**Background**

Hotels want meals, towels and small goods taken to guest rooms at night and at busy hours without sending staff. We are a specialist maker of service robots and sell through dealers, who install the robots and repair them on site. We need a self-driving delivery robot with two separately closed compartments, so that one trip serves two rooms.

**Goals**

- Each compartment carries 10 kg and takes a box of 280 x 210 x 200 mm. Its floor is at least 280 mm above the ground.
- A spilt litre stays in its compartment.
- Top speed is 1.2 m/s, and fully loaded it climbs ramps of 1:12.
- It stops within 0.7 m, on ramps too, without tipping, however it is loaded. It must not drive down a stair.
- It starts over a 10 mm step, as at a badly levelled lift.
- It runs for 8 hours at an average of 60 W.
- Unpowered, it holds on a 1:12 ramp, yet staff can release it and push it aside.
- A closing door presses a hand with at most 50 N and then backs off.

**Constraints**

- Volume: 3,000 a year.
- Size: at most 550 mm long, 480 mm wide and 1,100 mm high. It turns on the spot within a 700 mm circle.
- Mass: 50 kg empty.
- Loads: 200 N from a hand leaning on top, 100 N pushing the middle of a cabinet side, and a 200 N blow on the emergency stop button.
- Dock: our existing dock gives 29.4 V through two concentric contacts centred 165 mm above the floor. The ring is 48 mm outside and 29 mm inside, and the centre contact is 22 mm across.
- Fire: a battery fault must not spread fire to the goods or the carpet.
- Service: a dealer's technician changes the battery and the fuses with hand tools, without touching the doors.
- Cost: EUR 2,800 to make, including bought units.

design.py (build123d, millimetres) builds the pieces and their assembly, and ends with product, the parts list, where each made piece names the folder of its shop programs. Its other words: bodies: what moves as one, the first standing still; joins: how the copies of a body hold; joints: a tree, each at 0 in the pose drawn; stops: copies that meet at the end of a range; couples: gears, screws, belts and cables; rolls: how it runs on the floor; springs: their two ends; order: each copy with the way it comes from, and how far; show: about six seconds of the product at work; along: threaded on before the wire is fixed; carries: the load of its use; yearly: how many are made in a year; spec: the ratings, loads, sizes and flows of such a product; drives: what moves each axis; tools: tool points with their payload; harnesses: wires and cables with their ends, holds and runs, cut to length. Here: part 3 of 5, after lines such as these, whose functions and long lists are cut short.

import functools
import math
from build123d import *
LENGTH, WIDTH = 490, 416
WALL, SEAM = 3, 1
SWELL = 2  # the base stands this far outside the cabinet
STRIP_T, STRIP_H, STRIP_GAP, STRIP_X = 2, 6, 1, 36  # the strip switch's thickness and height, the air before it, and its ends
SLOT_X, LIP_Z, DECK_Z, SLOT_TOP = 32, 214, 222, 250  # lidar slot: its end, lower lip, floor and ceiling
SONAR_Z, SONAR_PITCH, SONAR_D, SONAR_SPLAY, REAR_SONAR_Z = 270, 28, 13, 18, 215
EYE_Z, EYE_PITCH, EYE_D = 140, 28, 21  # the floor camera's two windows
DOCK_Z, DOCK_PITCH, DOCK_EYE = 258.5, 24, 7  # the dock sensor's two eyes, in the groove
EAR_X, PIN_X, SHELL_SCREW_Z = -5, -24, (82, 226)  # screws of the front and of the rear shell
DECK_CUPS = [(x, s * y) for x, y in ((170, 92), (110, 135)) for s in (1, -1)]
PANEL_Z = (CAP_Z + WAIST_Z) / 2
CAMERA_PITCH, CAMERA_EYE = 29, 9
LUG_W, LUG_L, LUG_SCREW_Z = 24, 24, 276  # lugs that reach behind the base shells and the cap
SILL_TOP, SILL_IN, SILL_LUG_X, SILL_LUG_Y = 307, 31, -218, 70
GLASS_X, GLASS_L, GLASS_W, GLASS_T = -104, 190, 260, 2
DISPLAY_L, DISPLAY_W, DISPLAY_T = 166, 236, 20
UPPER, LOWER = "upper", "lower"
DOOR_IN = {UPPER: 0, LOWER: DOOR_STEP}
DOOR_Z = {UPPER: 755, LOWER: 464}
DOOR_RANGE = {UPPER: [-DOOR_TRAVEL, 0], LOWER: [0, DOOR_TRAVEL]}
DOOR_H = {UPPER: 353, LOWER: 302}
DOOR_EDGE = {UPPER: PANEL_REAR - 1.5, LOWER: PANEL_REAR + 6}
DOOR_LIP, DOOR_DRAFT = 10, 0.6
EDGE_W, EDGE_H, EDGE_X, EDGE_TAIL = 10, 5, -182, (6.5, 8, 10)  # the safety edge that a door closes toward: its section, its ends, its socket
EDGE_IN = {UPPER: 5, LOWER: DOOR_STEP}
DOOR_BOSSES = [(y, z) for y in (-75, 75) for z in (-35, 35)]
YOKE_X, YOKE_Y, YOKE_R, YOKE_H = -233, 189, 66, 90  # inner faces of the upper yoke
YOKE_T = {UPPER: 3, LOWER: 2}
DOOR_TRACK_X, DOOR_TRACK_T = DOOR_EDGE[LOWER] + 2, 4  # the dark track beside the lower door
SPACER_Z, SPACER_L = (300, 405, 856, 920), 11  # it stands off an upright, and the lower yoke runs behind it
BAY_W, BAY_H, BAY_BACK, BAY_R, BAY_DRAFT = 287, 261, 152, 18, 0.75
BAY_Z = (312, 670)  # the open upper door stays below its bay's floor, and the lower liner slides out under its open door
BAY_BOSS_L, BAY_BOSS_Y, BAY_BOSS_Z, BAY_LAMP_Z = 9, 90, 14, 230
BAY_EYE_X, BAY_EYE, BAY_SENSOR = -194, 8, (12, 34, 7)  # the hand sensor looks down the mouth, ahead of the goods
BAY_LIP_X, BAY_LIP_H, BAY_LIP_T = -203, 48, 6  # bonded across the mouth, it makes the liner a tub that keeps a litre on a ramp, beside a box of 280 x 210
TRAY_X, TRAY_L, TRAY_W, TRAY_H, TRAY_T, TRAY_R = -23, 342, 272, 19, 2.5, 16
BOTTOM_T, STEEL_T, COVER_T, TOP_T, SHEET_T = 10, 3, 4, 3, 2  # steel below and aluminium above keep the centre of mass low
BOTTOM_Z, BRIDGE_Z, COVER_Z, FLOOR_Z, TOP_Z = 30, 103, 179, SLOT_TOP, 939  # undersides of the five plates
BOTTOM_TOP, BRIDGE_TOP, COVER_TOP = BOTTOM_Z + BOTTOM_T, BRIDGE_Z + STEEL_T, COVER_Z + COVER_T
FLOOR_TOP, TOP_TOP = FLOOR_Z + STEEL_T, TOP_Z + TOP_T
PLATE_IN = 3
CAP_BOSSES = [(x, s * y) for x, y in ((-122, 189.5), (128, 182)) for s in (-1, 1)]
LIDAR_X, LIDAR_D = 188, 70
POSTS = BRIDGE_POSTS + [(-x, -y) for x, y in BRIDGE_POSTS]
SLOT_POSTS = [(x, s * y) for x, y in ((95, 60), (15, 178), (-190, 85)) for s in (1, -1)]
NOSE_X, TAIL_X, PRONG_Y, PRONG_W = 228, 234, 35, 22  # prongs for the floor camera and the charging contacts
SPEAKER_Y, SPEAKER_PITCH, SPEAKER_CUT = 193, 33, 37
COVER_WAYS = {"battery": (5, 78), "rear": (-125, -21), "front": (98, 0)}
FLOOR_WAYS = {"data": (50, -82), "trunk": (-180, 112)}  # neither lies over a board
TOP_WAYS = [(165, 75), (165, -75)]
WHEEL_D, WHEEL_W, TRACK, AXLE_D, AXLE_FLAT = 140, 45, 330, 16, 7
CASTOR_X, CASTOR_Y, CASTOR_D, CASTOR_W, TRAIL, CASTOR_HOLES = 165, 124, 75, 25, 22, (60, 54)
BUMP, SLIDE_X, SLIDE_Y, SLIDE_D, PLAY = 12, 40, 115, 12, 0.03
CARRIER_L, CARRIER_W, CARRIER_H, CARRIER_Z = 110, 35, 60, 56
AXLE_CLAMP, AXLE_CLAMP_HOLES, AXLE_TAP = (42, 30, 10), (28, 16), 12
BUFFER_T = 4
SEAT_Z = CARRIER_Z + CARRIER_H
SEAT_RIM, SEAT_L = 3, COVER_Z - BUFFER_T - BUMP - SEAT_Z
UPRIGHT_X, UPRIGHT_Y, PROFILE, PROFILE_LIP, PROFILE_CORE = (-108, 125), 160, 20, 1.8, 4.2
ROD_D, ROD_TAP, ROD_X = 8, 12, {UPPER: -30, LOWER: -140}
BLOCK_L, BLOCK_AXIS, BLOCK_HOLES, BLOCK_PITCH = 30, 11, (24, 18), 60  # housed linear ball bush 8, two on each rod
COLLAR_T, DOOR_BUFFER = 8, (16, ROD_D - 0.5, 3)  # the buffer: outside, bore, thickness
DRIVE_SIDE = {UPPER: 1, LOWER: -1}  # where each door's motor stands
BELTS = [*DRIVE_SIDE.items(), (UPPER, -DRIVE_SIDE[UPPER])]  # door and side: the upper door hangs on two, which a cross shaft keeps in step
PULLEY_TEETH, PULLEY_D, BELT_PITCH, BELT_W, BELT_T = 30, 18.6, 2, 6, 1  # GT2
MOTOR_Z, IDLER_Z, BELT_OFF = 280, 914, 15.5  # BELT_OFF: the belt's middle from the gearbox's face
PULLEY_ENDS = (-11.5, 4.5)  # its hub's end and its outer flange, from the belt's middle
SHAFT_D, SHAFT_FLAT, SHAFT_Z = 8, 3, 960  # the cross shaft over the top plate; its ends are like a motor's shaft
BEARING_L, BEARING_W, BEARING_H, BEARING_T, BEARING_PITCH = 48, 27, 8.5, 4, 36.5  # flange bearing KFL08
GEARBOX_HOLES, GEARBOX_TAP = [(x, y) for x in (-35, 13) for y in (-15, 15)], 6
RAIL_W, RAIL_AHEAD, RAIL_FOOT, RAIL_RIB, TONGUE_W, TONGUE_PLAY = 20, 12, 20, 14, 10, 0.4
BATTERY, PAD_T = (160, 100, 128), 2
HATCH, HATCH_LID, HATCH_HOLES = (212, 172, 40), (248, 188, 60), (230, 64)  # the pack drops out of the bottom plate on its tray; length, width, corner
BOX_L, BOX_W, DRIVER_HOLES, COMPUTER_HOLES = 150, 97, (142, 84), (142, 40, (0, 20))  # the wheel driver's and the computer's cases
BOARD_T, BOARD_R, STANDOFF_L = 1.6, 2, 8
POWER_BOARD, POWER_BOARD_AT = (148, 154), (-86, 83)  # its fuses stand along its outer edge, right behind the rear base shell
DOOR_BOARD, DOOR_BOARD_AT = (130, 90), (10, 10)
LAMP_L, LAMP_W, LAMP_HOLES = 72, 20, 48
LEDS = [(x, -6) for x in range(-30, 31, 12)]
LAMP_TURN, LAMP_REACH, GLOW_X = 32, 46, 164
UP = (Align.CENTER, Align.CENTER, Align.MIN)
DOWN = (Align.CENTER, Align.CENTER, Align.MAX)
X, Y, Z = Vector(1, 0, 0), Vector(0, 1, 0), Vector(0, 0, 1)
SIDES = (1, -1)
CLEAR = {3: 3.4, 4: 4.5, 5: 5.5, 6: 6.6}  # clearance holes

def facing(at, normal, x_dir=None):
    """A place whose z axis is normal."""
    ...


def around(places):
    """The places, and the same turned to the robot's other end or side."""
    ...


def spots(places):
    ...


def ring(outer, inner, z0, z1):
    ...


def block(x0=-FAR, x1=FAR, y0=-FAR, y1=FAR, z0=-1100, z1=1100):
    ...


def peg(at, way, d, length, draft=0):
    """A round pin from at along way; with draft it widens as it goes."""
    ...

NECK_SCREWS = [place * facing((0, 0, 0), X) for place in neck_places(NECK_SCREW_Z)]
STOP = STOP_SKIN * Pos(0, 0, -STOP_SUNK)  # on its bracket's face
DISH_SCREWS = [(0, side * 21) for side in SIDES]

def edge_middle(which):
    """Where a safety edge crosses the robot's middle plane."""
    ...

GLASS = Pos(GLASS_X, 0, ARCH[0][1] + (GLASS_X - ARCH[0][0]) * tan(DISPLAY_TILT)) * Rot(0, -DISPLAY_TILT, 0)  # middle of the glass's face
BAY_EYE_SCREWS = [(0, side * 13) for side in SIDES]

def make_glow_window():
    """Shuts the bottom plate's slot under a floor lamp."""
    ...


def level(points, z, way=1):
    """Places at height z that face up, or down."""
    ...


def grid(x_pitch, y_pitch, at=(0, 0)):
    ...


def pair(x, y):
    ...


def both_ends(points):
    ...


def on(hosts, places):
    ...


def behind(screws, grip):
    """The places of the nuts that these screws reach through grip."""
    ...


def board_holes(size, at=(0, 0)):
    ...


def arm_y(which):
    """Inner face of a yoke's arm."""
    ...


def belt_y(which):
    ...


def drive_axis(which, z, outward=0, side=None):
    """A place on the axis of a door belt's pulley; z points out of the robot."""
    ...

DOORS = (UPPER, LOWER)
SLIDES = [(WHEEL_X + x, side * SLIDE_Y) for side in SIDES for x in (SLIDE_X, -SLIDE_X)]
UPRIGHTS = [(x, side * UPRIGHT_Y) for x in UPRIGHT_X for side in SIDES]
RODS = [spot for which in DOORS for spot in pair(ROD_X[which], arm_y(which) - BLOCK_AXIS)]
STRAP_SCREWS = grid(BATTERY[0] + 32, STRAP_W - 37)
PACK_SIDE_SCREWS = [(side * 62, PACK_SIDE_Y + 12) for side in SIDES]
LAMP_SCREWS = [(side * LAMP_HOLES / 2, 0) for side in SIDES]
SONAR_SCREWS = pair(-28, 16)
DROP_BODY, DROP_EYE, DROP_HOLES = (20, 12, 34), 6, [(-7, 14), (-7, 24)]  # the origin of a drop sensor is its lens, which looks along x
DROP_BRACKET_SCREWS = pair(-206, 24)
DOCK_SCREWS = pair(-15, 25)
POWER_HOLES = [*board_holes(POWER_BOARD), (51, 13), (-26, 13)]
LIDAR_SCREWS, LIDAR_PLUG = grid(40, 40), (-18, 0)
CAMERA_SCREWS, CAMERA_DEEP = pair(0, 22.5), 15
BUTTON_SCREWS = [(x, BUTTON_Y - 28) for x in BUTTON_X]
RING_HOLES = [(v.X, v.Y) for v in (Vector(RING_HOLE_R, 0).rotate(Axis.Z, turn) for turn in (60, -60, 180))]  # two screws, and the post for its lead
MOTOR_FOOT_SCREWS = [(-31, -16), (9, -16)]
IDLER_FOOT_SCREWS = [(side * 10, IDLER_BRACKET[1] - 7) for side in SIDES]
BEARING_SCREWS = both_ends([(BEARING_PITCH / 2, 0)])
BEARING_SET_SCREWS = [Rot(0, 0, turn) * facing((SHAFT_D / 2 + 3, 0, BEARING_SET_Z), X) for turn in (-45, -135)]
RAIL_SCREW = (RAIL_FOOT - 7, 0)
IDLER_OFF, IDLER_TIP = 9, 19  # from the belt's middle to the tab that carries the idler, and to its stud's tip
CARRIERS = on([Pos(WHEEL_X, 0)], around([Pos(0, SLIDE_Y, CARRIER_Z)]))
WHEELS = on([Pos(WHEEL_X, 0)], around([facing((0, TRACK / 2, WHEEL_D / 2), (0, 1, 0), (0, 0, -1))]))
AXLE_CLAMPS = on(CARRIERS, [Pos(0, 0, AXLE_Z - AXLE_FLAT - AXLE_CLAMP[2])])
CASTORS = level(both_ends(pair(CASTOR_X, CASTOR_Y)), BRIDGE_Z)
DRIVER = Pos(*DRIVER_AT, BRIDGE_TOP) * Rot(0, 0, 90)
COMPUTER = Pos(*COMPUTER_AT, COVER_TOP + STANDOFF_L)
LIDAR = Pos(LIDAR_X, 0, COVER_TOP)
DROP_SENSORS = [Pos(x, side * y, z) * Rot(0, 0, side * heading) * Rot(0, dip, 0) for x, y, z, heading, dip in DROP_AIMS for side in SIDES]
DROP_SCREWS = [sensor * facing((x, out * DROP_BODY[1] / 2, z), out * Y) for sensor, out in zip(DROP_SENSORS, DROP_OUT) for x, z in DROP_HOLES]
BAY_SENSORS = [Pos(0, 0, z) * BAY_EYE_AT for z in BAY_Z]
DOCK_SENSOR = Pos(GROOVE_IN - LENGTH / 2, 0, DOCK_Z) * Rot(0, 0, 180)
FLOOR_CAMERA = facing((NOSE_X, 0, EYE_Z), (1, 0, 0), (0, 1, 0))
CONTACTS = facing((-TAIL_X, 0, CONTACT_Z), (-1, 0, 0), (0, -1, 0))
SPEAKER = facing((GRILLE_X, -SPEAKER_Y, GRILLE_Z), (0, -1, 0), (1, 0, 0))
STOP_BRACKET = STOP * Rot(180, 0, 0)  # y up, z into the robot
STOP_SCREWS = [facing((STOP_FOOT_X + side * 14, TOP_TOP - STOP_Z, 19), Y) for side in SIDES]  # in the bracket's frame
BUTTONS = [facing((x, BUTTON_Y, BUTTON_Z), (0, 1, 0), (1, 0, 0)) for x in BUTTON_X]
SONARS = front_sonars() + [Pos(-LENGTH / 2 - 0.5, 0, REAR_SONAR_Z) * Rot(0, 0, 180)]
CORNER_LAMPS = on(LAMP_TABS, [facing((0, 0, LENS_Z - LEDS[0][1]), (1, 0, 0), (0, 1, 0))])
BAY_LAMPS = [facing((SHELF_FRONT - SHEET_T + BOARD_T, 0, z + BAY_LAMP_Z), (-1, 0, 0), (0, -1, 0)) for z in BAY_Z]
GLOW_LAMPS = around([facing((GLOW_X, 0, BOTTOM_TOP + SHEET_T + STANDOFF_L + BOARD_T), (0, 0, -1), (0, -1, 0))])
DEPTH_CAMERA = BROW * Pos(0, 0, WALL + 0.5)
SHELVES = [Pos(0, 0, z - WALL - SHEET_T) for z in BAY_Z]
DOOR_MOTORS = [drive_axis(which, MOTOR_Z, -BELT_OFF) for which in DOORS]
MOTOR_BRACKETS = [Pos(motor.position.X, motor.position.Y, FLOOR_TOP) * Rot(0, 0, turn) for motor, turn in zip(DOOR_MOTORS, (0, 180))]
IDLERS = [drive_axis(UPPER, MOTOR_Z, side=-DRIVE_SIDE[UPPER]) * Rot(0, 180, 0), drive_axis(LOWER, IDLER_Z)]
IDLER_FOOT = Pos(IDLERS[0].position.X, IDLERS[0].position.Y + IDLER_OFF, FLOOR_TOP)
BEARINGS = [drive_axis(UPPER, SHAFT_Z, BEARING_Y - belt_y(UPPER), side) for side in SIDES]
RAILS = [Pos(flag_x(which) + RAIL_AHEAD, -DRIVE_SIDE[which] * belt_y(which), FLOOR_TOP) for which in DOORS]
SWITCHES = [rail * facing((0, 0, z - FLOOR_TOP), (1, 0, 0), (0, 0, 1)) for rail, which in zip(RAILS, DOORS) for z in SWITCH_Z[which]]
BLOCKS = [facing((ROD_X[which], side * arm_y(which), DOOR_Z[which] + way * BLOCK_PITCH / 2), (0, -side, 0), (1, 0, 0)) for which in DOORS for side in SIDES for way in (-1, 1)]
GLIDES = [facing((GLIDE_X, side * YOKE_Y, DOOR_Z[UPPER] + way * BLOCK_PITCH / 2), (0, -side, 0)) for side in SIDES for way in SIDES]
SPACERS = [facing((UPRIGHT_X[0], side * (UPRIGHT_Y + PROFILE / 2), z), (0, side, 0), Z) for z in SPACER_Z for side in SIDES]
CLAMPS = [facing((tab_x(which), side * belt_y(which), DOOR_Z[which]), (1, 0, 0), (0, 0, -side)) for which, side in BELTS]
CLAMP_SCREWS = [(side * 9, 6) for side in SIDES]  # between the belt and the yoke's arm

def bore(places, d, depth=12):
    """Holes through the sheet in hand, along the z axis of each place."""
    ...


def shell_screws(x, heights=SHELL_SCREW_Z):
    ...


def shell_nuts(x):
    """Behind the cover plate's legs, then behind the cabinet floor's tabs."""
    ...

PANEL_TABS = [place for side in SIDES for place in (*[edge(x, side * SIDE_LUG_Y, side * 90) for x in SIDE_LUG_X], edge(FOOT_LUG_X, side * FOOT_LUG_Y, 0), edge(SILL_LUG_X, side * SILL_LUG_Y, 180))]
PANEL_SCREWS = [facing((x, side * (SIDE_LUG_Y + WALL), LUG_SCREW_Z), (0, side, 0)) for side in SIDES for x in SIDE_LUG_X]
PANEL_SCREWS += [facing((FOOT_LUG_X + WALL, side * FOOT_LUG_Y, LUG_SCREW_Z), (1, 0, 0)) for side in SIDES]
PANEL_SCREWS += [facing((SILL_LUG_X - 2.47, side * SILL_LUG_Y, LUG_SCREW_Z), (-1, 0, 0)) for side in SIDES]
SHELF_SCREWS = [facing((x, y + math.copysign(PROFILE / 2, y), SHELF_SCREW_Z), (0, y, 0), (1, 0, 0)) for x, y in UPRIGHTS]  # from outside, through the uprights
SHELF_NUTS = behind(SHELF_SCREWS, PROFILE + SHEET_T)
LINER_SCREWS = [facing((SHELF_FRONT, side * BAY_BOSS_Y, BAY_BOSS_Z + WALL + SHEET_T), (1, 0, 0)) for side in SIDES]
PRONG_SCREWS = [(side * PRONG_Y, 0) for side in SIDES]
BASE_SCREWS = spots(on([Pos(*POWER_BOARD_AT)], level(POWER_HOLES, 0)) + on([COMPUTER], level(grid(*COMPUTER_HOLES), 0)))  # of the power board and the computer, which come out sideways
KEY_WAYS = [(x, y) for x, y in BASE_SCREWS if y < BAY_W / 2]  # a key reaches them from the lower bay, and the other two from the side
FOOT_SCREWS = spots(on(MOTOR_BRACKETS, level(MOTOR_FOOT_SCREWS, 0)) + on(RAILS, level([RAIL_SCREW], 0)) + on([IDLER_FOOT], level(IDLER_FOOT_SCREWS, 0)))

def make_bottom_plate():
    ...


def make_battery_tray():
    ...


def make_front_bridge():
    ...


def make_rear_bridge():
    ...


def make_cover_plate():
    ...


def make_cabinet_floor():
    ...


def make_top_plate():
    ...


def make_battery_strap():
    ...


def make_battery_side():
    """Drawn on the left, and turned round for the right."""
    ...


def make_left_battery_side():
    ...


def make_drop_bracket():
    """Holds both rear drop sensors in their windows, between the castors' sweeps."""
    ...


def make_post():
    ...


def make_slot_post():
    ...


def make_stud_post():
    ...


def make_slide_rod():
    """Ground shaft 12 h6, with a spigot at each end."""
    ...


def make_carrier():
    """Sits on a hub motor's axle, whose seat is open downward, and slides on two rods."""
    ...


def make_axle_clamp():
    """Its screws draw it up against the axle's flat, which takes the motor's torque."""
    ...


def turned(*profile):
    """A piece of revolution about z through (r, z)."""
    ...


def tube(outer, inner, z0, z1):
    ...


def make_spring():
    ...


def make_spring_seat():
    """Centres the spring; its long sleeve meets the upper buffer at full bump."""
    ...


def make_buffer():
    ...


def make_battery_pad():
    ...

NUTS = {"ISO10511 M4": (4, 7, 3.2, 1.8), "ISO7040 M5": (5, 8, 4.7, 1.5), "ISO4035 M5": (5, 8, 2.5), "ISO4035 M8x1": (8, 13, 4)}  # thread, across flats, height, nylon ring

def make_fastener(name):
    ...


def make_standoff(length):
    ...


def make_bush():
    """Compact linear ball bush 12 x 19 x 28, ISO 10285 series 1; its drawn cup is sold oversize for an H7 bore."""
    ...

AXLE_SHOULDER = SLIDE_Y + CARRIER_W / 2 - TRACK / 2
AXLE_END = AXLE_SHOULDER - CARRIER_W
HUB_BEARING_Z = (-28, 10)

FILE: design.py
def make_hub_axle():
    """z runs outward from the wheel's middle; the leads leave through the bore."""
    r = (AXLE_D - PLAY) / 2
    with BuildPart() as axle:
        add(turned((4.5, AXLE_END), (r - 1, AXLE_END), (r, AXLE_END + 1), (r, AXLE_SHOULDER), (11, AXLE_SHOULDER), (11, -28), (8.5, -28), (8.5, 20), (0, 20), (0, -17), (4.5, -17)))
        add(block(x0=AXLE_FLAT, z1=AXLE_SHOULDER - 2), mode=Mode.SUBTRACT)
    return axle.part


def make_hub_stator():
    with BuildPart() as stator:
        with BuildSketch(Plane.XY.offset(-17)):
            Circle(50)
            Circle(8.5, mode=Mode.SUBTRACT)
            with PolarLocations(42, 24):
                Rectangle(18, 2.5, mode=Mode.SUBTRACT)
        extrude(amount=20)
    return stator.part


def make_hub_encoder():
    return tube(62, 46, -19, -17)


def make_hub_brake():
    """On the stator: its springs clamp the disc until the coil draws the armature off. Coil, armature and end plate are one body."""
    return turned((22.5, 3), (42, 3), (42, 20), (22.5, 20), (22.5, 18.1), (38.5, 18.1), (38.5, 15.9), (22.5, 15.9))


def make_hub_brake_disc():
    return tube(76, 42, 16, 18)  # splined to the rotor's boss


def make_hub_bearing():
    return tube(35, 17 + PLAY, 0, 10)  # 6003-2RS


def make_hub_magnets():
    with BuildPart() as magnets:
        add(tube(108, 101.4, -18, 4))
        with PolarLocations(50.5, 20):
            Box(4, 1.5, 30, mode=Mode.SUBTRACT)
    return magnets.part


def make_hub_rotor():
    with BuildPart() as rotor:
        add(turned((12, -30), (19, -30), (23, -26), (57, -26), (57, 25), (0, 25), (0, 22), (15, 22), (15, 20), (17.5, 20), (17.5, 10), (21, 10), (21, 21),
                   (54, 21), (54, -22), (22, -22), (21, -18), (17.5, -18), (17.5, -28), (12, -28)))
        with Locations((0, 0, 25)):
            with PolarLocations(48, 6):  # the cover's screws
                Cylinder(3, 3)
    return rotor.part


def make_tyre():
    with BuildPart() as tyre:
        Cylinder(WHEEL_D / 2, WHEEL_W)
        fillet(tyre.edges().filter_by(GeomType.CIRCLE), 7)
        Cylinder(57, WHEEL_W, mode=Mode.SUBTRACT)
        add([tube(WHEEL_D + 2, WHEEL_D - 4, z - 1, z + 1) for z in (-12, -4, 4, 12)], mode=Mode.SUBTRACT)
    return tyre.part


CASTOR_AXLE = Pos(-TRAIL, 0, CASTOR_D / 2 - BRIDGE_Z) * Rot(90, 0, 0)


def make_castor_plate():
    with BuildPart() as plate:
        with BuildSketch():
            RectangleRounded(CASTOR_HOLES[0] + 16, CASTOR_HOLES[1] + 16, 6)
            with GridLocations(*CASTOR_HOLES, 2, 2):
                Circle(CLEAR[6] / 2, mode=Mode.SUBTRACT)
        extrude(amount=-2.5)
        add(turned((0, -2.5), (18, -2.5), (23, -6.9), (5, -6.9), (5, -14.1), (7.4, -14.1), (5, -16.5), (0, -16.5)))  # upper race and king pin
    return plate.part


def make_castor_fork():
    axle = CASTOR_AXLE.position
    with BuildPart() as fork:
        with BuildSketch(Plane.YZ):
            with Locations((0, -11.5 - BRIDGE_Z)):
                RectangleRounded(37, 2 * BRIDGE_Z, 6)
                RectangleRounded(32, 2 * BRIDGE_Z - 5, 3.5, mode=Mode.SUBTRACT)
        extrude(amount=CASTOR_D, both=True)
        with BuildSketch(Plane.XZ) as cheek:
            Polygon((-25, -11.5), (axle.X - 11, axle.Z - 10), (axle.X + 6, axle.Z - 10), (25, -20), (25, -11.5), align=None)
            fillet(cheek.vertices().group_by(Axis.Y)[0], 8)
        extrude(amount=CASTOR_D, both=True, mode=Mode.INTERSECT)
        add(turned((0, -11.5), (25, -11.5), (23, -7), (0, -7)))  # lower race
        Cylinder(5.1, 40, mode=Mode.SUBTRACT)
        with Locations(CASTOR_AXLE):
            add(turned((0, -21), (6, -21), (6, -18), (4, -18), (4, 18), (6, 18), (6, 21), (0, 21)))  # riveted axle
    return fork.part


def make_castor_wheel():
    with BuildPart() as wheel:
        Cylinder(CASTOR_D / 2, CASTOR_W)
        fillet(wheel.edges().filter_by(GeomType.CIRCLE), 5)
        add([tube(50, 18, side * 5, side * CASTOR_W) for side in SIDES], mode=Mode.SUBTRACT)
        Cylinder(9, 31.6)
        Cylinder(4.1, 40, mode=Mode.SUBTRACT)
    return wheel.part


PLUGS = {"XT60": (15.5, 8.2, 8), "MR30": (11.7, 5.5, 6), "USB-A": (13, 6, 12), "USB-C": (8.6, 2.8, 6.5), "RJ45": (12, 9, 13), "JST XH 2": (7.3, 5.7, 5), "JST XH 4": (12.3, 5.7, 5),
         "JST PH 2": (5.8, 4.5, 4.5), "JST PH 3": (7.8, 4.5, 4.5), "JST PH 4": (9.8, 4.5, 4.5), "JST PH 5": (11.8, 4.5, 4.5), "JST PH 6": (13.8, 4.5, 4.5)}  # wide, high, deep
SOCKETS = {  # plug, and the socket's mouth in the unit's frame: z out, x along the pins
    "Battery": {"out": ("XT60", facing((56, BATTERY[1] / 2, 22), Y, X))},
    "Wheel driver": {"supply": ("XT60", facing((-21, -15, 31), Z, X)), "bus": ("JST XH 4", facing((-45, -30, 31), Z, X)),
                     "phases 1": ("MR30", facing((67, -12, 20), X, Y)), "encoder 1": ("JST PH 5", facing((67, 10, 20), X, Y)),
                     "phases 2": ("MR30", facing((-67, -12, 20), -X, Y)), "encoder 2": ("JST PH 5", facing((-67, 10, 20), -X, Y))},
    "Computer": {"supply": ("JST XH 4", facing((40, BOX_W / 2, 18), Y, X)), "speaker": ("JST PH 2", facing((-50, BOX_W / 2, 18), Y, X)),
                 "lidar": ("JST PH 4", facing((58, BOX_W / 2, 10), Y, X)), "floor camera": ("USB-A", facing((67, 28, 12), X, Y)),
                 "depth camera": ("USB-A", facing((67, 7, 12), X, Y)), "display": ("RJ45", facing((67, -16, 12), X, Y))},
    "Lidar": {"out": ("JST PH 4", facing(LIDAR_PLUG, -Z, Y))},
    "Floor camera": {"out": ("USB-C", facing((0, -10, -16), -Z, X))},
    "Depth camera": {"out": ("USB-C", facing((0, -40, 9), -Y, X))},
    "Sonar": {"out": ("JST PH 4", facing((-22, 0, 0), -X, Y))},
    "Drop sensor": {"out": ("JST PH 3", facing((-DROP_BODY[0], 0, 20), -X, Y))},
    "Bay sensor": {"out": ("JST PH 3", facing((BAY_SENSOR[0] / 2, 0, BAY_SENSOR[2] / 2), X, Y))},
    **{f"{which.title()} safety edge": {"out": ("JST PH 2", facing((edge_middle(which), 0, -EDGE_TAIL[2]), -Z, Y))} for which in DOORS},
    "Dock sensor": {"out": ("JST PH 4", facing((-23, 0, 0), -X, Y))},
    "Display": {"supply": ("JST XH 2", facing((DISPLAY_L / 2, -30, -13), X, Y)), "data": ("RJ45", facing((DISPLAY_L / 2, -70, -14), X, Y))},
    "Door motor": {"out": ("JST PH 6", facing((-99, 0, -32.5), -Z, Y))},
}


def sockets(unit):
    """Cuts the unit's sockets into the piece in hand."""
    for plug, mouth in SOCKETS[unit].values():
        wide, high, deep = PLUGS[plug]
        with Locations(mouth):
            Box(wide + 0.4, high + 0.4, 2 * deep + 0.4, mode=Mode.SUBTRACT)
            if plug == "XT60":
                add([peg((side * 3.6, 0, -0.5), -Z, 4.2, deep) for side in SIDES])
            if plug == "RJ45":  # its row of contacts
                add(block(-4, 4, -high / 2 - 0.2, 1.5 - high / 2, -deep - 0.2, -0.5))


def make_battery():
    with BuildPart() as pack:
        Box(*BATTERY, align=UP)
        fillet(pack.edges().filter_by(Axis.Z), 8)
        sockets("Battery")
    return pack.part


def cased(unit, height, fins, holes):
    """An aluminium case on a foot with four screw holes."""
    with BuildPart() as case:
        Box(BOX_L, BOX_W, 3, align=UP)
        Box(BOX_L - 16, BOX_W, height, align=UP)
        bore(level(grid(*holes), 0), CLEAR[3])
        if fins:
            with Locations((0, 0, height)):
                with GridLocations(0, 8, 1, fins):
                    Box(BOX_L, 5, 16, mode=Mode.SUBTRACT)
        sockets(unit)
    return case.part


def make_wheel_driver():
    return cased("Wheel driver", 31, 0, DRIVER_HOLES)


def make_computer():
    return cased("Computer", 36, 11, COMPUTER_HOLES)


def make_lidar():
    scan = (DECK_Z + SLOT_TOP) / 2 - COVER_TOP
    with BuildPart() as lidar:
        add(turned((0, 0), (LIDAR_D / 2, 0), (LIDAR_D / 2, scan - 14), (LIDAR_D / 2 - 2, scan - 12), (LIDAR_D / 2 - 3, scan + 8), (LIDAR_D / 2 - 6, scan + 11), (0, scan + 11)))
        bore(level(LIDAR_SCREWS, 0), 4, 16)
        sockets("Lidar")
    return lidar.part


EYE_FRONT = LENGTH / 2 + SWELL - NOSE_X


def make_floor_camera():
    with BuildPart() as camera:
        add(block(-20, 20, -27, 27, -16, 12))
        with BuildSketch():
            SlotCenterToCenter(2 * PRONG_Y, 14)
        extrude(amount=WALL)
        with GridLocations(0, EYE_PITCH, 1, 2):
            Cylinder(EYE_D / 2, EYE_FRONT, align=UP)
        bore(level(pair(0, EYE_PITCH / 2), EYE_FRONT), EYE_D - 6, 4)
        bore(level(PRONG_SCREWS, 0), CLEAR[4])
        sockets("Floor camera")
    return camera.part


def make_floor_camera_window():
    with BuildPart() as window:
        Cylinder(EYE_D / 2 - 3, 1.5, align=UP)
    return window.part


def make_depth_camera():
    with BuildPart() as camera:
        with BuildSketch():
            RectangleRounded(17, 80, 3)
        extrude(amount=CAMERA_DEEP)
        bore(level([(0, k * CAMERA_PITCH) for k in (-1, 0, 1)], 0), 7, 2)
        bore(level(CAMERA_SCREWS, CAMERA_DEEP), 3)
        sockets("Depth camera")
    return camera.part


def make_sonar():
    foot = FLOOR_TOP - SONAR_Z
    with BuildPart() as sonar:
        add([block(-22, -8, -23, 23, foot, 8), block(-34, -22, -23, 23, foot, foot + 3)])
        add([peg((-8, side * SONAR_PITCH / 2, 0), X, SONAR_D, 8) for side in SIDES])
        bore(level(SONAR_SCREWS, foot), CLEAR[3])
        sockets("Sonar")
    return sonar.part


def make_drop_sensor():
    deep, wide, high = DROP_BODY
    with BuildPart() as sensor:
        add(block(-deep, 0, -wide / 2, wide / 2, -DROP_EYE, high - DROP_EYE))
        bore([facing((0, 0, 0), X)], DROP_EYE, 1)
        bore([facing((x, 0, z), Y) for x, z in DROP_HOLES], CLEAR[3], wide)
        sockets("Drop sensor")
    return sensor.part


def make_bay_sensor():
    """Looks along -z through the roof that it is screwed to."""
    with BuildPart() as sensor:
        Box(*BAY_SENSOR, align=UP)
        fillet(sensor.edges().filter_by(Axis.Z), 2)
        Cylinder(BAY_EYE / 2, WALL, align=DOWN)
        bore(level(BAY_EYE_SCREWS, 0), 3, 10)
        sockets("Bay sensor")
    return sensor.part


def safety_edge(which):
    """Its taped back lies on z = 0, and its socket reaches through what it is stuck to."""
    with BuildPart() as strip_edge:
        add(ring(EDGE_IN[which], EDGE_IN[which] + EDGE_W, 0, EDGE_H))
        fillet(strip_edge.edges().group_by(Axis.Z)[-1], 3)
        add(block(x0=EDGE_X), mode=Mode.SUBTRACT)
        with Locations((edge_middle(which), 0)):
            Box(*EDGE_TAIL, align=DOWN)
        sockets(f"{which.title()} safety edge")
    return strip_edge.part


def make_upper_safety_edge():
    return safety_edge(UPPER)


def make_lower_safety_edge():
    return safety_edge(LOWER)


def make_dock_sensor():
    """Two receivers side by side take the bearing of the dock's beacon; x = 0 is their face."""
    foot = FLOOR_TOP - DOCK_Z
    with BuildPart() as sensor:
        add([block(-23, -7, -20, 20, foot, -foot), block(-21, -9, -30, 30, foot, foot + 2)])
        add([peg((-7, side * DOCK_PITCH / 2, 0), X, DOCK_EYE, 7) for side in SIDES])
        bore(level(DOCK_SCREWS, foot), CLEAR[3])
        sockets("Dock sensor")
    return sensor.part


def make_display():
    """z = 0 is the face of the cover glass."""
    with BuildPart() as display:
        with BuildSketch():
            RectangleRounded(GLASS_L, GLASS_W, 12)
        extrude(amount=-GLASS_T)
        with BuildSketch(Plane.XY.offset(-GLASS_T)):
            RectangleRounded(DISPLAY_L, DISPLAY_W, 6)
        extrude(amount=-DISPLAY_T)
        Box(136, 217, 0.3, align=DOWN, mode=Mode.SUBTRACT)  # the 10.1 inch screen within its border
        sockets("Display")
    return display.part


SPEAKER_W = 40  # frame's width, both ways
SPEAKER_DEEP = 18  # depth behind the flange
SPEAKER_HOLE = 3.2  # screw hole
SPEAKER_TRAY = 8  # basket depth
SPEAKER_MAG = 30  # magnet diameter
SPEAKER_MAG_T = 6  # magnet thickness
SPEAKER_MAG_ID = 14  # magnet's hole
SPEAKER_PLATE = 2  # thickness of each steel plate at the magnet


def make_speaker_frame():
    a, b = SPEAKER_CUT / 2 - 1.5, min(SPEAKER_MAG / 2 + 3, SPEAKER_CUT / 2 - 2)
    with BuildPart() as frame:
        with BuildSketch(Plane.XZ):  # 0.8 mm sheet, pressed to a bowl
            with BuildLine():
                Polyline((0, -SPEAKER_TRAY), (b, -SPEAKER_TRAY), (a + 0.9, 0), (a + 0.9, 0.8), (a, 0.8), (b - 0.9, -SPEAKER_TRAY + 0.8), (0, -SPEAKER_TRAY + 0.8), close=True)
            make_face()
        revolve(axis=Axis.Z)
        with PolarLocations((a + b) / 2, 4):
            with Locations((0, 0, -SPEAKER_TRAY * 0.48)):
                Box(12, SPEAKER_CUT * 0.42, SPEAKER_TRAY * 0.5, mode=Mode.SUBTRACT)  # windows behind the cone
        with BuildSketch():
            with BuildSketch(mode=Mode.PRIVATE) as rounds:
                Circle(SPEAKER_W / 2)
                with GridLocations(SPEAKER_PITCH, SPEAKER_PITCH, 2, 2):
                    Circle(SPEAKER_HOLE)
            make_hull(rounds.sketch.edges())
            Circle(a, mode=Mode.SUBTRACT)
            with GridLocations(SPEAKER_PITCH, SPEAKER_PITCH, 2, 2):
                Circle(SPEAKER_HOLE / 2, mode=Mode.SUBTRACT)
        extrude(amount=0.8)
        with Locations((0, 0, -SPEAKER_TRAY), (0, 0, -SPEAKER_TRAY - SPEAKER_PLATE - SPEAKER_MAG_T)):
            Cylinder(SPEAKER_MAG / 2 - 1, SPEAKER_PLATE, align=DOWN)
        with Locations((0, 0, -SPEAKER_TRAY)):
            Cylinder(SPEAKER_MAG_ID / 2 - 2, SPEAKER_DEEP - SPEAKER_TRAY, align=DOWN)  # the pole
    return frame.part


def make_speaker_magnet():
    with BuildPart() as magnet:
        with Locations((0, 0, -SPEAKER_TRAY - SPEAKER_PLATE)):
            Cylinder(SPEAKER_MAG / 2, SPEAKER_MAG_T, align=DOWN)
            Cylinder(SPEAKER_MAG_ID / 2, SPEAKER_MAG_T, align=DOWN, mode=Mode.SUBTRACT)
        chamfer(magnet.edges().filter_by(GeomType.CIRCLE), 0.5)
    return magnet.part


def make_speaker_cone():
    a, c, low, roll = SPEAKER_CUT / 2 - 1.5, SPEAKER_MAG_ID / 2 - 1.4, -SPEAKER_TRAY + 2.5, 0.08 * SPEAKER_W
    with BuildPart() as cone:
        with BuildSketch(Plane.XZ):  # edge, half-round roll, cone and dust cap: one curve drawn twice, 0.4 mm apart
            with BuildLine():
                for z in (0.8, 1.2):
                    Line((a + 1.5, z), (a - 0.5, z))
                    ThreePointArc((a - 0.5, z), (a - 0.5 - roll / 2, z + 0.35 * roll), (a - 0.5 - roll, z))
                    Line((a - 0.5 - roll, z), (c, low + z))
                    ThreePointArc((c, low + z), (c / 2, low + z + 0.26 * c), (0, low + z + 0.35 * c))
                Line((a + 1.5, 0.8), (a + 1.5, 1.2))
                Line((0, low + 0.35 * c + 0.8), (0, low + 0.35 * c + 1.2))
            make_face()
        revolve(axis=Axis.Z)
        with BuildSketch(Plane.XY.offset(0.8)):  # the card ring that holds the edge down
            Circle(SPEAKER_W / 2 - 0.5)
            Circle(a + 0.5, mode=Mode.SUBTRACT)
            with GridLocations(SPEAKER_PITCH, SPEAKER_PITCH, 2, 2):
                Circle(SPEAKER_HOLE, mode=Mode.SUBTRACT)
        extrude(amount=1.2)
    return cone.part


def make_speaker_terminals():
    inner = SPEAKER_MAG / 2 - 0.9
    long = min(SPEAKER_CUT / 2 - 0.8, SPEAKER_MAG / 2 + 8) - inner  # so that the tags pass the cut-out
    with BuildPart() as terminals:
        with Locations((0, -inner, -SPEAKER_TRAY)):
            Box(10, 2.8, 1, align=(Align.CENTER, Align.MAX, Align.MAX))  # fibre board under the bowl's floor
        with Locations((-3, -inner, -SPEAKER_TRAY - 1), (3, -inner, -SPEAKER_TRAY - 1)):
            Box(2.4, long, 0.5, align=(Align.CENTER, Align.MAX, Align.MAX))
    return terminals.part


def make_strip_switch():
    """Lies round half of the bottom plate's edge, inside the bumper."""
    with BuildPart() as switch:
        add(ring(PLATE_IN - STRIP_T, PLATE_IN, 0, STRIP_H))
        add(block(x0=STRIP_X), mode=Mode.INTERSECT)
        add(block(LENGTH / 2 - 16, LENGTH / 2 - 2, -5, 5, 0, STRIP_H))
    return switch.part


STOP_TABS = (8.8, 13.3)


def make_stop_body():
    with BuildPart() as body:
        add(turned((0, 0), (6.7, 0), (6.7, 5), (9, 5), (10, 4), (10, 0), (8, 0), (8, -9.5), (0, -9.5)))
    return body.part


def make_stop_contacts():
    with BuildPart() as contacts:
        add([block(-10, 10, -10, 10, -15.5, -9.5), block(-8.7, 8.7, -8.9, 8.9, -28, -15.5)])
        with Locations((0, 0, -31)):
            with GridLocations(*STOP_TABS, 2, 2):
                Box(2.8, 0.5, 6)
    return contacts.part


def make_stop_head():
    with BuildPart() as head:
        with Locations((0, 0, 13)):
            Cylinder(15, 14, align=UP)
        fillet(head.edges().sort_by(Axis.Z)[-1], 7)
        with Locations((0, 0, 4)):
            Cylinder(6.6, 10, align=UP)
    return head.part


BUTTON_TABS, BUTTON_DEEP = (-4, 0, 4), 33


def make_button_body():
    with BuildPart() as body:
        add(turned((0, -3.1), (6.1, -3.1), (6.1, 2), (8.2, 2), (9, 1.2), (9, 0), (8, 0), (8, -15), (7, -15), (7, -26), (0, -26)))
        with Locations(*[(x, 0, -BUTTON_DEEP) for x in BUTTON_TABS]):
            Box(0.5, 2.8, 7, align=UP)
        bore([facing((0, 0, 2 - BUTTON_DEEP), X)], 1.2)
    return body.part


def make_button():
    with BuildPart() as button:
        with Locations((0, 0, -0.5)):
            Cylinder(6, 2.8, align=UP)
        fillet(button.edges().sort_by(Axis.Z)[-1], 0.25)
    return button.part


def make_door_motor():
    """Worm gear motor 58 x 40 with a Hall encoder on its tail; z = 0 is its mounting face."""
    with BuildPart() as motor:
        with BuildSketch():
            with Locations((-11, 0)):
                RectangleRounded(58, 40, 3)
        extrude(amount=-33)
        Cylinder(6.5, 1, align=UP)
        add([peg((-40, 0, -16.5), -X, 31.5, 52), peg((-92, 0, -16.5), -X, 29, 14), block(-104, -94, -9, 9, -32.5, -20)])
        bore(level([(0, 0)], 0), 8.1, 60)
        bore(level(GEARBOX_HOLES, 0), 4, 2 * GEARBOX_TAP)
        sockets("Door motor")
    return motor.part


def make_door_motor_shaft():
    with BuildPart() as shaft:
        add(turned((0, -29.9), (4, -29.9), (4, 14.6), (3.6, 15), (0, 15)))
        add(block(x0=3, z0=3), mode=Mode.SUBTRACT)
    return shaft.part


def toothed_wheel(bore_d):
    """Teeth and flanges of a GT2 pulley, the belt's middle at z = 0."""
    with BuildPart() as wheel:
        with BuildSketch():
            Circle(PULLEY_D / 2)
            with PolarLocations(PULLEY_D / 2 - 0.15, PULLEY_TEETH):
                Circle(0.6, mode=Mode.SUBTRACT)
        extrude(amount=BELT_W / 2 + 0.5, both=True)
        with Locations(*[(0, 0, side * (BELT_W / 2 + 1)) for side in SIDES]):
            Cylinder(11, 1)
        Hole(bore_d / 2)
    return wheel.part


def make_pulley():
    with BuildPart() as pulley:
        add([toothed_wheel(8), tube(16, 8, PULLEY_ENDS[0], -PULLEY_ENDS[1])])
        add(peg((0, 0, -8), X, 4, 9), mode=Mode.SUBTRACT)
    return pulley.part


def make_idler():
    return toothed_wheel(6.05)


def make_idler_stud():
    return turned((0, -6.5), (5, -6.5), (5, -4.6), (3, -4.6), (3, 4.6), (6, 4.6), (6, IDLER_OFF), (2.5, IDLER_OFF), (2.5, IDLER_TIP), (0, IDLER_TIP))


def make_belt(span):
    # Cut from the roll, its two ends meet under the clamp; drawn closed and without teeth
    with BuildPart() as belt:
        with BuildSketch():
            SlotCenterToCenter(span, PULLEY_D + 2 * BELT_T, rotation=90)
            SlotCenterToCenter(span, PULLEY_D, rotation=90, mode=Mode.SUBTRACT)
        extrude(amount=BELT_W / 2, both=True)
    return belt.part


def make_belt_clamp():
    with BuildPart() as clamp:
        with Locations((0, 2)):
            Box(30, 15, 4, align=UP)
        Box(30, BELT_W + 0.4, BELT_T, align=UP, mode=Mode.SUBTRACT)  # its toothed groove
        bore(level(CLAMP_SCREWS, 0), CLEAR[3])
    return clamp.part


SWITCH_FACE = 3 - RAIL_AHEAD  # its nuts set it 3 off the yoke
SWITCH_TAIL = SWITCH_FACE + 30


def make_end_switch():
    return turned((0, SWITCH_FACE), (4, SWITCH_FACE), (4, SWITCH_TAIL - 3), (2.5, SWITCH_TAIL), (0, SWITCH_TAIL))


# ================================================================ Circuit boards
BUS_24V, BUS_5V = "+24V GND A B", "+5V GND A B"  # supply and RS485
TRUNK = f"{BUS_24V} DOORS GND ARM STOP"
PINS = {  # the nets of each connector, from pin 1
    "Power board": {"J1": "GND BAT", "J2": "GND DRIVE", "J3": "CHARGE GND", "J4": BUS_24V, "J5": TRUNK, "J6": "STOP GND A B", "J7": "KEY GND RELEASE FREE",
                    **{f"J{7 + k}": f"LIGHTS LAMP LIGHTS LAMP LIGHTS GLOW BUMP{k} GND" for k in (1, 2)}, "J10": BUS_5V, "J11": "+5V GND DROP3 +5V GND DROP4",
                    "J12": "BRAKE GND", "J13": "BRAKE GND"},
    "Door board": {"J1": TRUNK, **{f"J{1 + k}": f"M{k}A M{k}B +5V GND HALL{k}A HALL{k}B" for k in (1, 2)}, **{f"J{3 + k}": f"+24V GND END{k}" for k in (1, 2, 3, 4)},
                   "J8": "LIGHTS LAMP LIGHTS LAMP +24V GND +5V GND HAND1 +5V GND HAND2 HAND2 GND", **dict.fromkeys(("J9", "J10", "J11", "J15"), BUS_5V),
                   "J12": "+24V ARM STOP FLOOR1", **{f"J{12 + k}": f"+5V GND DROP{k}" for k in (1, 2)}, "J16": "HAND1 GND"},
    "Lamp board": {"J1": "LIGHTS LAMP"},
    "Glow board": {"J1": "LIGHTS GLOW"},
}


def board(size, holes):
    with BuildPart() as bare:
        with BuildSketch():
            RectangleRounded(*size, BOARD_R)
            with Locations(*holes):
                Circle(1.6, mode=Mode.SUBTRACT)
        extrude(amount=BOARD_T)
    return bare.part


def make_power_board():
    return board(POWER_BOARD, POWER_HOLES)


def make_door_board():
    return board(DOOR_BOARD, board_holes(DOOR_BOARD))


def make_lamp_board():
    return board((LAMP_L, LAMP_W), LAMP_SCREWS)


def make_glow_board():
    """The lamp board with blue LEDs."""
    return make_lamp_board()


# ================================================================ Copies
HOME = [Pos()]
POWER_BOARD_Z, DOOR_BOARD_Z = COVER_TOP + STANDOFF_L, FLOOR_TOP + STANDOFF_L
PULLEYS = [drive_axis(which, MOTOR_Z) for which in DOORS] + [drive_axis(UPPER, SHAFT_Z, side=side) * Rot(0, 0, -90) for side in SIDES]
CROSS_SHAFT = PULLEYS[2] * Pos(0, 0, -belt_y(UPPER))
LEAVES = [Pos(0, 0, DOOR_Z[which]) for which in DOORS]
DOOR_ENDS = [(which, DRIVE_SIDE[which], way) for which in DOORS for way in (-1, 1)] + [(LOWER, -DRIVE_SIDE[LOWER], -1)]  # the shut lower door rests on both its rods, clear of its safety edge
COLLARS = [Pos(ROD_X[which], side * (arm_y(which) - BLOCK_AXIS), DOOR_Z[which] + DOOR_RANGE[which][way > 0] + way * ((BLOCK_PITCH + BLOCK_L + COLLAR_T) / 2 + DOOR_BUFFER[2]))
           * Rot(0, 0, 90 * side) for which, side, way in DOOR_ENDS]
DOOR_SCREWS = [facing((YOKE_X + DOOR_IN[which], y, DOOR_Z[which] + z), X) for which in DOORS for y, z in DOOR_BOSSES]
SONAR_FOOT = FLOOR_TOP - SONAR_Z
HATCH_Z = BOTTOM_Z - STEEL_T


def past_yokes(hosts, points, way=-1):
    """Places on the far face of the yokes; the first half of hosts lies on the upper one."""
    return [place for k, host in enumerate(hosts) for place in on([host], level(points, -YOKE_T[DOORS[2 * k // len(hosts)]], way))]


AT = {
    "Bottom plate": [Pos(0, 0, BOTTOM_Z)],
    "Front bridge": [Pos(0, 0, BRIDGE_Z)],
    "Rear bridge": [Pos(0, 0, BRIDGE_Z)],
    "Cover plate": [Pos(0, 0, COVER_Z)],
    "Cabinet floor": [Pos(0, 0, FLOOR_Z)],
    "Top plate": [Pos(0, 0, TOP_Z)],
    "Post": level(POSTS, BOTTOM_TOP),
    "Slot post": level(SLOT_POSTS, COVER_TOP),
    "Stud post": level(POSTS, BRIDGE_TOP),
    "Slide rod": level(SLIDES, BOTTOM_TOP),
    "Slide rod screw": level(SLIDES, BOTTOM_Z, -1) + level(SLIDES, COVER_TOP),
    "Buffer": level(SLIDES, BOTTOM_TOP) + level(SLIDES, COVER_Z - BUFFER_T),
    "Carrier": CARRIERS,
    "Axle clamp": AXLE_CLAMPS,
    "Bush": on(CARRIERS, level(both_ends([(SLIDE_X, 0)]), CARRIER_H) + level(both_ends([(SLIDE_X, 0)]), 0, -1)),
    "Spring seat": level(SLIDES, SEAT_Z),
    "Spring": level(SLIDES, SEAT_Z + SEAT_RIM),
    "Hub axle": WHEELS,
    "Hub stator": WHEELS,
    "Hub encoder": WHEELS,
    "Hub brake": WHEELS,
    "Hub brake disc": WHEELS,
    "Hub bearing": on(WHEELS, [Pos(0, 0, z) for z in HUB_BEARING_Z]),
    "Hub magnets": WHEELS,
    "Hub rotor": WHEELS,
    "Tyre": WHEELS,
    "Castor plate": CASTORS,
    "Castor fork": CASTORS,
    "Castor wheel": on(CASTORS, [CASTOR_AXLE]),
    "Battery tray": [Pos(0, 0, HATCH_Z)],
    "Battery": [Pos(0, 0, BOTTOM_Z)],
    "Battery pad": [Pos(0, 0, BOTTOM_Z + BATTERY[2])],
    "Battery strap": [Pos(0, 0, BOTTOM_Z)],
    "Battery side": [Pos(0, 0, BOTTOM_Z) * Rot(0, 0, 180)],
    "Left battery side": [Pos(0, 0, BOTTOM_Z)],
    "Wheel driver": [DRIVER],
    "Computer": [COMPUTER],
    "Power board": [Pos(*POWER_BOARD_AT, POWER_BOARD_Z)],
    "Door board": [Pos(*DOOR_BOARD_AT, DOOR_BOARD_Z)],
    "Lamp board": CORNER_LAMPS + BAY_LAMPS,
    "Glow board": GLOW_LAMPS,
    "Glow window": around([Pos(GLOW_X, 0, BOTTOM_TOP)]),
    "Standoff": level(BASE_SCREWS, COVER_TOP) + level(board_holes(DOOR_BOARD, DOOR_BOARD_AT), FLOOR_TOP)
    + on([CONTACTS], level(RING_HOLES[2:], WALL, -1)) + level(spots(on(GLOW_LAMPS, level(LAMP_SCREWS, 0))), BOTTOM_TOP + SHEET_T),
    "Sonar standoff": level(spots(on(SONARS[3:], level(SONAR_SCREWS, 0))), COVER_TOP),
    "Lidar": [LIDAR],
    "Sonar": SONARS,
    "Drop sensor": DROP_SENSORS,
    "Drop bracket": [Pos(0, 0, BOTTOM_TOP)],
    "Bay sensor": BAY_SENSORS,
    "Upper safety edge": [Pos(0, 0, TOP_Z) * Rot(180, 0, 0)],

    "Lower safety edge": [Pos(0, 0, SILL_TOP)],
    "Dock sensor": [DOCK_SENSOR],
    "Floor camera": [FLOOR_CAMERA],
    "Floor camera window": on([FLOOR_CAMERA], level(pair(0, EYE_PITCH / 2), EYE_FRONT - 2)),
    "Depth camera": [DEPTH_CAMERA],
    "Display": [GLASS],
    "Speaker frame": [SPEAKER],
    "Speaker magnet": [SPEAKER],
    "Speaker cone": [SPEAKER],
    "Speaker terminals": [SPEAKER],
    "Strip switch": around([Pos(0, 0, BOTTOM_Z)]),
    "Contact holder": [CONTACTS],
    "Ring contact": [CONTACTS * Pos(0, 0, WALL)],
    "Centre contact": [CONTACTS * Pos(0, 0, WALL)],
    "Button bracket": [Pos(0, 0, COVER_TOP)],
    "Stop bracket": [STOP_BRACKET],
    "Stop dish": [STOP],
    "Stop body": [STOP],
    "Stop head": [STOP],
    "Stop contacts": [STOP],
    "Power button body": BUTTONS[:1],
    "Power button": BUTTONS[:1],
    "Button body": BUTTONS[1:],
    "Button": BUTTONS[1:],
    "Button nut": behind([STOP, *BUTTONS], STEEL_T),
    "Cover grommet": level(COVER_WAYS.values(), COVER_TOP),
    "Floor grommet": level(FLOOR_WAYS.values(), FLOOR_TOP),
    "Top grommet": level(TOP_WAYS, TOP_TOP),
    "Hole plug": level(KEY_WAYS, FLOOR_TOP),
    "Upright": level(UPRIGHTS, FLOOR_TOP),
    "Shelf": SHELVES,
    "Shelf screw": on(SHELVES, SHELF_SCREWS),
    "Liner": [Pos(0, 0, z) for z in BAY_Z],
    "Bay lip": [facing((BAY_LIP_X, 0, z), X, Y) for z in BAY_Z],
    "Spill tray": [Pos(TRAY_X, 0, z) for z in BAY_Z],
    "Diffuser": [facing((BAY_BACK, 0, z + BAY_LAMP_Z + LEDS[0][1]), -X, Y) for z in BAY_Z],
    "Door rod": level(RODS, FLOOR_TOP),
    "Ball bush": BLOCKS,
    "Collar": COLLARS,
    "Door buffer": [collar * Rot(90 + 90 * way, 0, 0) * Pos(0, 0, COLLAR_T / 2) for collar, (_, _, way) in zip(COLLARS, DOOR_ENDS)],
    "Track spacer": SPACERS,
    "Spacer screw": behind(SPACERS, PROFILE),
    "Door track": [Pos(0, side * (UPRIGHT_Y + (PROFILE + DOOR_TRACK_T) / 2 + SPACER_L) + DOOR_TRACK_T / 2) * Plane.XZ.location for side in SIDES],
    "Glide": GLIDES,
    "Upper yoke": LEAVES[:1],
    "Lower yoke": LEAVES[1:],
    "Upper door": LEAVES[:1],
    "Lower door": LEAVES[1:],
    "Door wiper": [LEAVES[0] * Pos(DOOR_EDGE[UPPER], 0, DOOR_H[UPPER] / 2) * Rot(0, -DOOR_DRAFT, 0) * Pos(-DOOR_EDGE[UPPER], 0, 0)],
    "Motor bracket": MOTOR_BRACKETS,
    "Door motor": DOOR_MOTORS,
    "Door motor shaft": DOOR_MOTORS,
    "Pulley": PULLEYS,
    "Idler": IDLERS,
    "Idler stud": IDLERS,
    "Idler bracket": [IDLER_FOOT],
    "Cross shaft": [CROSS_SHAFT],
    "Shaft bearing": BEARINGS,
    "Bearing ring": BEARINGS,
    "Long belt": [drive_axis(UPPER, (MOTOR_Z + SHAFT_Z) / 2, side=side) for side in SIDES],
    "Belt": [drive_axis(LOWER, (MOTOR_Z + IDLER_Z) / 2)],
    "Belt clamp": CLAMPS,
    "Switch rail": RAILS,
    "End switch": SWITCHES,
    "Deck": HOME,
    "Front base shell": HOME,
    "Rear base shell": HOME,
    "Left lens": around(HOME),
    "Right lens": around(HOME),
    "Bumper": around(HOME),
    "Side panel": [Pos(0, 0, PANEL_Z) * Rot(180, 0, 0)],
    "Left side panel": [Pos(0, 0, PANEL_Z)],
    "Front shell": HOME,
    "Sill": HOME,
    "Sill seal": [Pos(0, 0, SILL_TOP)],
    "Cap": HOME,
    "Cap insert": level(CAP_BOSSES, TOP_TOP, -1),
}

FASTENERS = {  # machine screws without a nylon-insert nut come with a locking patch
    "Bottom screw": ("ISO7380 M6x20", level(POSTS, BOTTOM_Z, -1)),
    "Post screw": ("ISO7380 M6x16", level(SLOT_POSTS, COVER_Z, -1) + level(POSTS, COVER_TOP) + level(SLOT_POSTS, FLOOR_TOP)),
    "Axle screw": ("ISO7380 M5x20", on(AXLE_CLAMPS, level(grid(*AXLE_CLAMP_HOLES), 0, -1))),
    "Castor nut": ("CLINCH M6", on(CASTORS, level(grid(*CASTOR_HOLES), STEEL_T))),
    "Castor screw": ("ISO7380 M6x12", on(CASTORS, level(grid(*CASTOR_HOLES), -2.5, -1))),
    "Strap screw": ("ISO7380 M4x12", level(STRAP_SCREWS + both_ends(PACK_SIDE_SCREWS), HATCH_Z, -1)),
    "Strap nut": ("ISO10511 M4", level(STRAP_SCREWS + both_ends(PACK_SIDE_SCREWS), BOTTOM_Z + SHEET_T)),
    "Hatch screw": ("ISO7380 M5x10", level(grid(*HATCH_HOLES), HATCH_Z, -1)),
    "Case screw": ("ISO7380 M3x8", on([DRIVER], level(grid(*DRIVER_HOLES), 3)) + on([COMPUTER], level(grid(*COMPUTER_HOLES), 3))),
    "Board screw": ("ISO7380 M3x6", on(AT["Power board"], level(POWER_HOLES, BOARD_T)) + on(AT["Door board"], level(board_holes(DOOR_BOARD), BOARD_T))),
    "Lamp screw": ("ISO7380 M3x6", on(GLOW_LAMPS, level(LAMP_SCREWS, 0, -1)) + on(CORNER_LAMPS, level(LAMP_SCREWS, BOARD_T))),
    "Bay lamp screw": ("TAPPING 2.9x9.5", on(BAY_LAMPS, level(LAMP_SCREWS, 0, -1))),
    "Lidar screw": ("ISO7380 M4x10", on([LIDAR], level(LIDAR_SCREWS, -COVER_T, -1))),
    "Sonar screw": ("ISO7380 M3x6", on(SONARS, level(SONAR_SCREWS, SONAR_FOOT + 3))),
    "Drop sensor screw": ("ISO7380 M3x16", DROP_SCREWS),
    "Bay sensor screw": ("ISO7380 M3x6", on(BAY_SENSORS, level(BAY_EYE_SCREWS, -WALL, -1))),
    "Dock sensor screw": ("ISO7380 M3x5", on([DOCK_SENSOR], level(DOCK_SCREWS, FLOOR_TOP - DOCK_Z + 2))),
    "Prong nut": ("CLINCH M4", on([FLOOR_CAMERA, CONTACTS], level(PRONG_SCREWS, -STEEL_T, -1))),
    "Prong screw": ("ISO7380 M4x10", on([FLOOR_CAMERA, CONTACTS], level(PRONG_SCREWS, WALL))),
    "Camera screw": ("ISO7380 M3x8", on([DEPTH_CAMERA], level(CAMERA_SCREWS, CAMERA_DEEP + TOP_T))),
    "Speaker screw": ("ISO7380 M3x6", on([SPEAKER], level(grid(SPEAKER_PITCH, SPEAKER_PITCH), 0.8))),
    "Contact screw": ("ISO7380 M3x8", on([CONTACTS], level(RING_HOLES[:2], 0, -1))),
    "Contact nut": ("ISO4035 M5", behind([CONTACTS], 0)),
    "Terminal screw": ("ISO7380 M3x5", on([CONTACTS], level(RING_HOLES[2:], WALL - STANDOFF_L, -1))),
    "Terminal nut": ("ISO7040 M5", behind([CONTACTS], NUTS["ISO4035 M5"][2])),  # the lead's ring lies between the two nuts; they are drawn shut
    "Foot nut": ("CLINCH M4", level(FOOT_SCREWS, FLOOR_Z, -1)),
    "Bracket screw": ("ISO7380 M4x8", level(BUTTON_SCREWS, COVER_TOP + STEEL_T) + on(MOTOR_BRACKETS, level(MOTOR_FOOT_SCREWS, STEEL_T)) + level(DROP_BRACKET_SCREWS, BOTTOM_TOP + STEEL_T)),
    "Deck screw": ("ISO7380 M4x8", level(DECK_CUPS, COVER_TOP + WALL)),
    "Neck screw": ("ISO7380 M3x6", NECK_SCREWS),
    "Stop screw": ("ISO7380 M4x8", on([STOP_BRACKET], STOP_SCREWS)),
    "Dish screw": ("ISO7380 M3x6", on([STOP], level(DISH_SCREWS, SHEET_T))),
    "Upright screw": ("ISO7380 M5x16", level(UPRIGHTS, FLOOR_Z, -1) + level(UPRIGHTS, TOP_TOP)),
    "Door rod screw": ("ISO7380 M4x12", level(RODS, FLOOR_Z, -1) + level(RODS, TOP_TOP)),
    "Shelf nut": ("CLINCH M5", on(SHELVES, SHELF_NUTS)),
    "Track screw": ("ISO7380 M5x8", on(SPACERS, [Pos(0, 0, SPACER_L + DOOR_TRACK_T)])),
    "Liner screw": ("TAPPING 3.5x9.5", on(SHELVES, LINER_SCREWS)),
    "Door insert": ("INSERT M3x4", past_yokes(DOOR_SCREWS, [(0, 0)], 1)),
    "Door screw": ("ISO7380 M3x8", DOOR_SCREWS),
    "Yoke screw": ("ISO7380 M4x8", past_yokes(BLOCKS, grid(*BLOCK_HOLES))),
    "Gearbox screw": ("ISO7380 M4x8", on(DOOR_MOTORS, level(GEARBOX_HOLES, STEEL_T))),
    "Pulley screw": ("ISO4026 M4x5", on(PULLEYS, [facing((8, 0, -8), X)])),
    "Collar screw": ("ISO4026 M4x5", on(COLLARS, [facing((ROD_D / 2 + 5, 0, 0), X)])),
    "Idler nut": ("ISO7040 M5", on(IDLERS, [Pos(0, 0, IDLER_OFF + TOP_T)])),
    "Idler bracket screw": ("ISO7380 M4x8", on([IDLER_FOOT], level(IDLER_FOOT_SCREWS, STEEL_T))),
    "Bearing screw": ("ISO7380 M4x16", on(BEARINGS, level(BEARING_SCREWS, BEARING_T))),
    "Bearing nut": ("ISO10511 M4", on(BEARINGS, level(BEARING_SCREWS, -TOP_T, -1))),
    "Bearing set screw": ("ISO4026 M3x3", on(BEARINGS, BEARING_SET_SCREWS)),
    "Clamp nut": ("CLINCH M3", [nut for clamp, (which, _) in zip(CLAMPS, BELTS) for nut in on([clamp], level(CLAMP_SCREWS, -YOKE_T[which], -1))]),
    "Clamp screw": ("ISO7380 M3x10", on(CLAMPS, level(CLAMP_SCREWS, 4))),
    "Rail screw": ("ISO7380 M4x8", on(RAILS, level([RAIL_SCREW], SHEET_T))),
    "Switch nut": ("ISO4035 M8x1", on(SWITCHES, level([(0, 0)], SHEET_T) + level([(0, 0)], 0, -1))),
    "Cap screw": ("ISO7380 M4x10", level(CAP_BOSSES, TOP_Z, -1)),
    "Panel nut": ("CLINCH M4", on(PANEL_TABS, [facing((-STEEL_T, 0, LUG_SCREW_Z), -X)])),
    "Panel screw": ("ISO7380 M4x10", PANEL_SCREWS),
    "Front shell nut": ("CLINCH M5", shell_nuts(EAR_X)),
    "Front shell screw": ("ISO7380 M5x10", shell_screws(EAR_X)),
    "Rear shell nut": ("CLINCH M4", shell_nuts(PIN_X)),
    "Rear shell screw": ("ISO7380 M4x10", shell_screws(PIN_X)),
}
AT |= {name: places for name, (_, places) in FASTENERS.items()}


def copies(name, piece=None):
    piece = piece or make_fastener(FASTENERS[name][0])
    return [place * piece for place in AT[name]]


if __name__ == "__main__":
    assembly = Compound(children=[
        *copies("Bottom plate", make_bottom_plate()),  # Bottom plate
        *copies("Front bridge", make_front_bridge()),  # Front bridge
        *copies("Rear bridge", make_rear_bridge()),  # Rear bridge
        *copies("Cover plate", make_cover_plate()),  # Cover plate
        *copies("Cabinet floor", make_cabinet_floor()),  # Cabinet floor
        *copies("Top plate", make_top_plate()),  # Top plate
        *copies("Post", make_post()),  # Post
        *copies("Slot post", make_slot_post()),  # Slot post
        *copies("Stud post", make_stud_post()),  # Stud post
        *copies("Slide rod", make_slide_rod()),  # Slide rod
        *copies("Buffer", make_buffer()),  # Buffer
        *copies("Carrier", make_carrier()),  # Carrier
        *copies("Axle clamp", make_axle_clamp()),  # Axle clamp
        *copies("Bush", make_bush()),  # Bush
        *copies("Spring seat", make_spring_seat()),  # Spring seat
        *copies("Spring", make_spring()),  # Spring
        *copies("Hub axle", make_hub_axle()),  # Hub axle
        *copies("Hub stator", make_hub_stator()),  # Hub stator
        *copies("Hub encoder", make_hub_encoder()),  # Hub encoder
        *copies("Hub brake", make_hub_brake()),  # Hub brake
        *copies("Hub brake disc", make_hub_brake_disc()),  # Hub brake disc
        *copies("Hub bearing", make_hub_bearing()),  # Hub bearing
        *copies("Hub magnets", make_hub_magnets()),  # Hub magnets
        *copies("Hub rotor", make_hub_rotor()),  # Hub rotor
        *copies("Tyre", make_tyre()),  # Tyre
        *copies("Castor plate", make_castor_plate()),  # Castor plate
        *copies("Castor fork", make_castor_fork()),  # Castor fork
        *copies("Castor wheel", make_castor_wheel()),  # Castor wheel
        *copies("Battery tray", make_battery_tray()),  # Battery tray
        *copies("Battery", make_battery()),  # Battery
        *copies("Battery pad", make_battery_pad()),  # Battery pad
        *copies("Battery strap", make_battery_strap()),  # Battery strap
        *copies("Battery side", make_battery_side()),  # Battery side
        *copies("Left battery side", make_left_battery_side()),  # Left battery side
        *copies("Wheel driver", make_wheel_driver()),  # Wheel driver
        *copies("Computer", make_computer()),  # Computer
        *copies("Power board", make_power_board()),  # Power board
        *copies("Door board", make_door_board()),  # Door board
        *copies("Lamp board", make_lamp_board()),  # Lamp board
        *copies("Glow board", make_glow_board()),  # Glow board
        *copies("Glow window", make_glow_window()),  # Glow window
        *copies("Standoff", make_standoff(STANDOFF_L)),  # Standoff
        *copies("Sonar standoff", make_standoff(REAR_SONAR_Z + SONAR_FOOT - COVER_TOP)),  # Sonar standoff
        *copies("Lidar", make_lidar()),  # Lidar
        *copies("Sonar", make_sonar()),  # Sonar
        *copies("Drop sensor", make_drop_sensor()),  # Drop sensor
        *copies("Drop bracket", make_drop_bracket()),  # Drop bracket
        *copies("Bay sensor", make_bay_sensor()),  # Bay sensor
        *copies("Upper safety edge", make_upper_safety_edge()),  # Upper safety edge
        *copies("Lower safety edge", make_lower_safety_edge()),  # Lower safety edge
        *copies("Dock sensor", make_dock_sensor()),  # Dock sensor
        *copies("Floor camera", make_floor_camera()),  # Floor camera
        *copies("Floor camera window", make_floor_camera_window()),  # Floor camera window
        *copies("Depth camera", make_depth_camera()),  # Depth camera
        *copies("Display", make_display()),  # Display
        *copies("Speaker frame", make_speaker_frame()),  # Speaker frame
        *copies("Speaker magnet", make_speaker_magnet()),  # Speaker magnet
        *copies("Speaker cone", make_speaker_cone()),  # Speaker cone
        *copies("Speaker terminals", make_speaker_terminals()),  # Speaker terminals
        *copies("Strip switch", make_strip_switch()),  # Strip switch
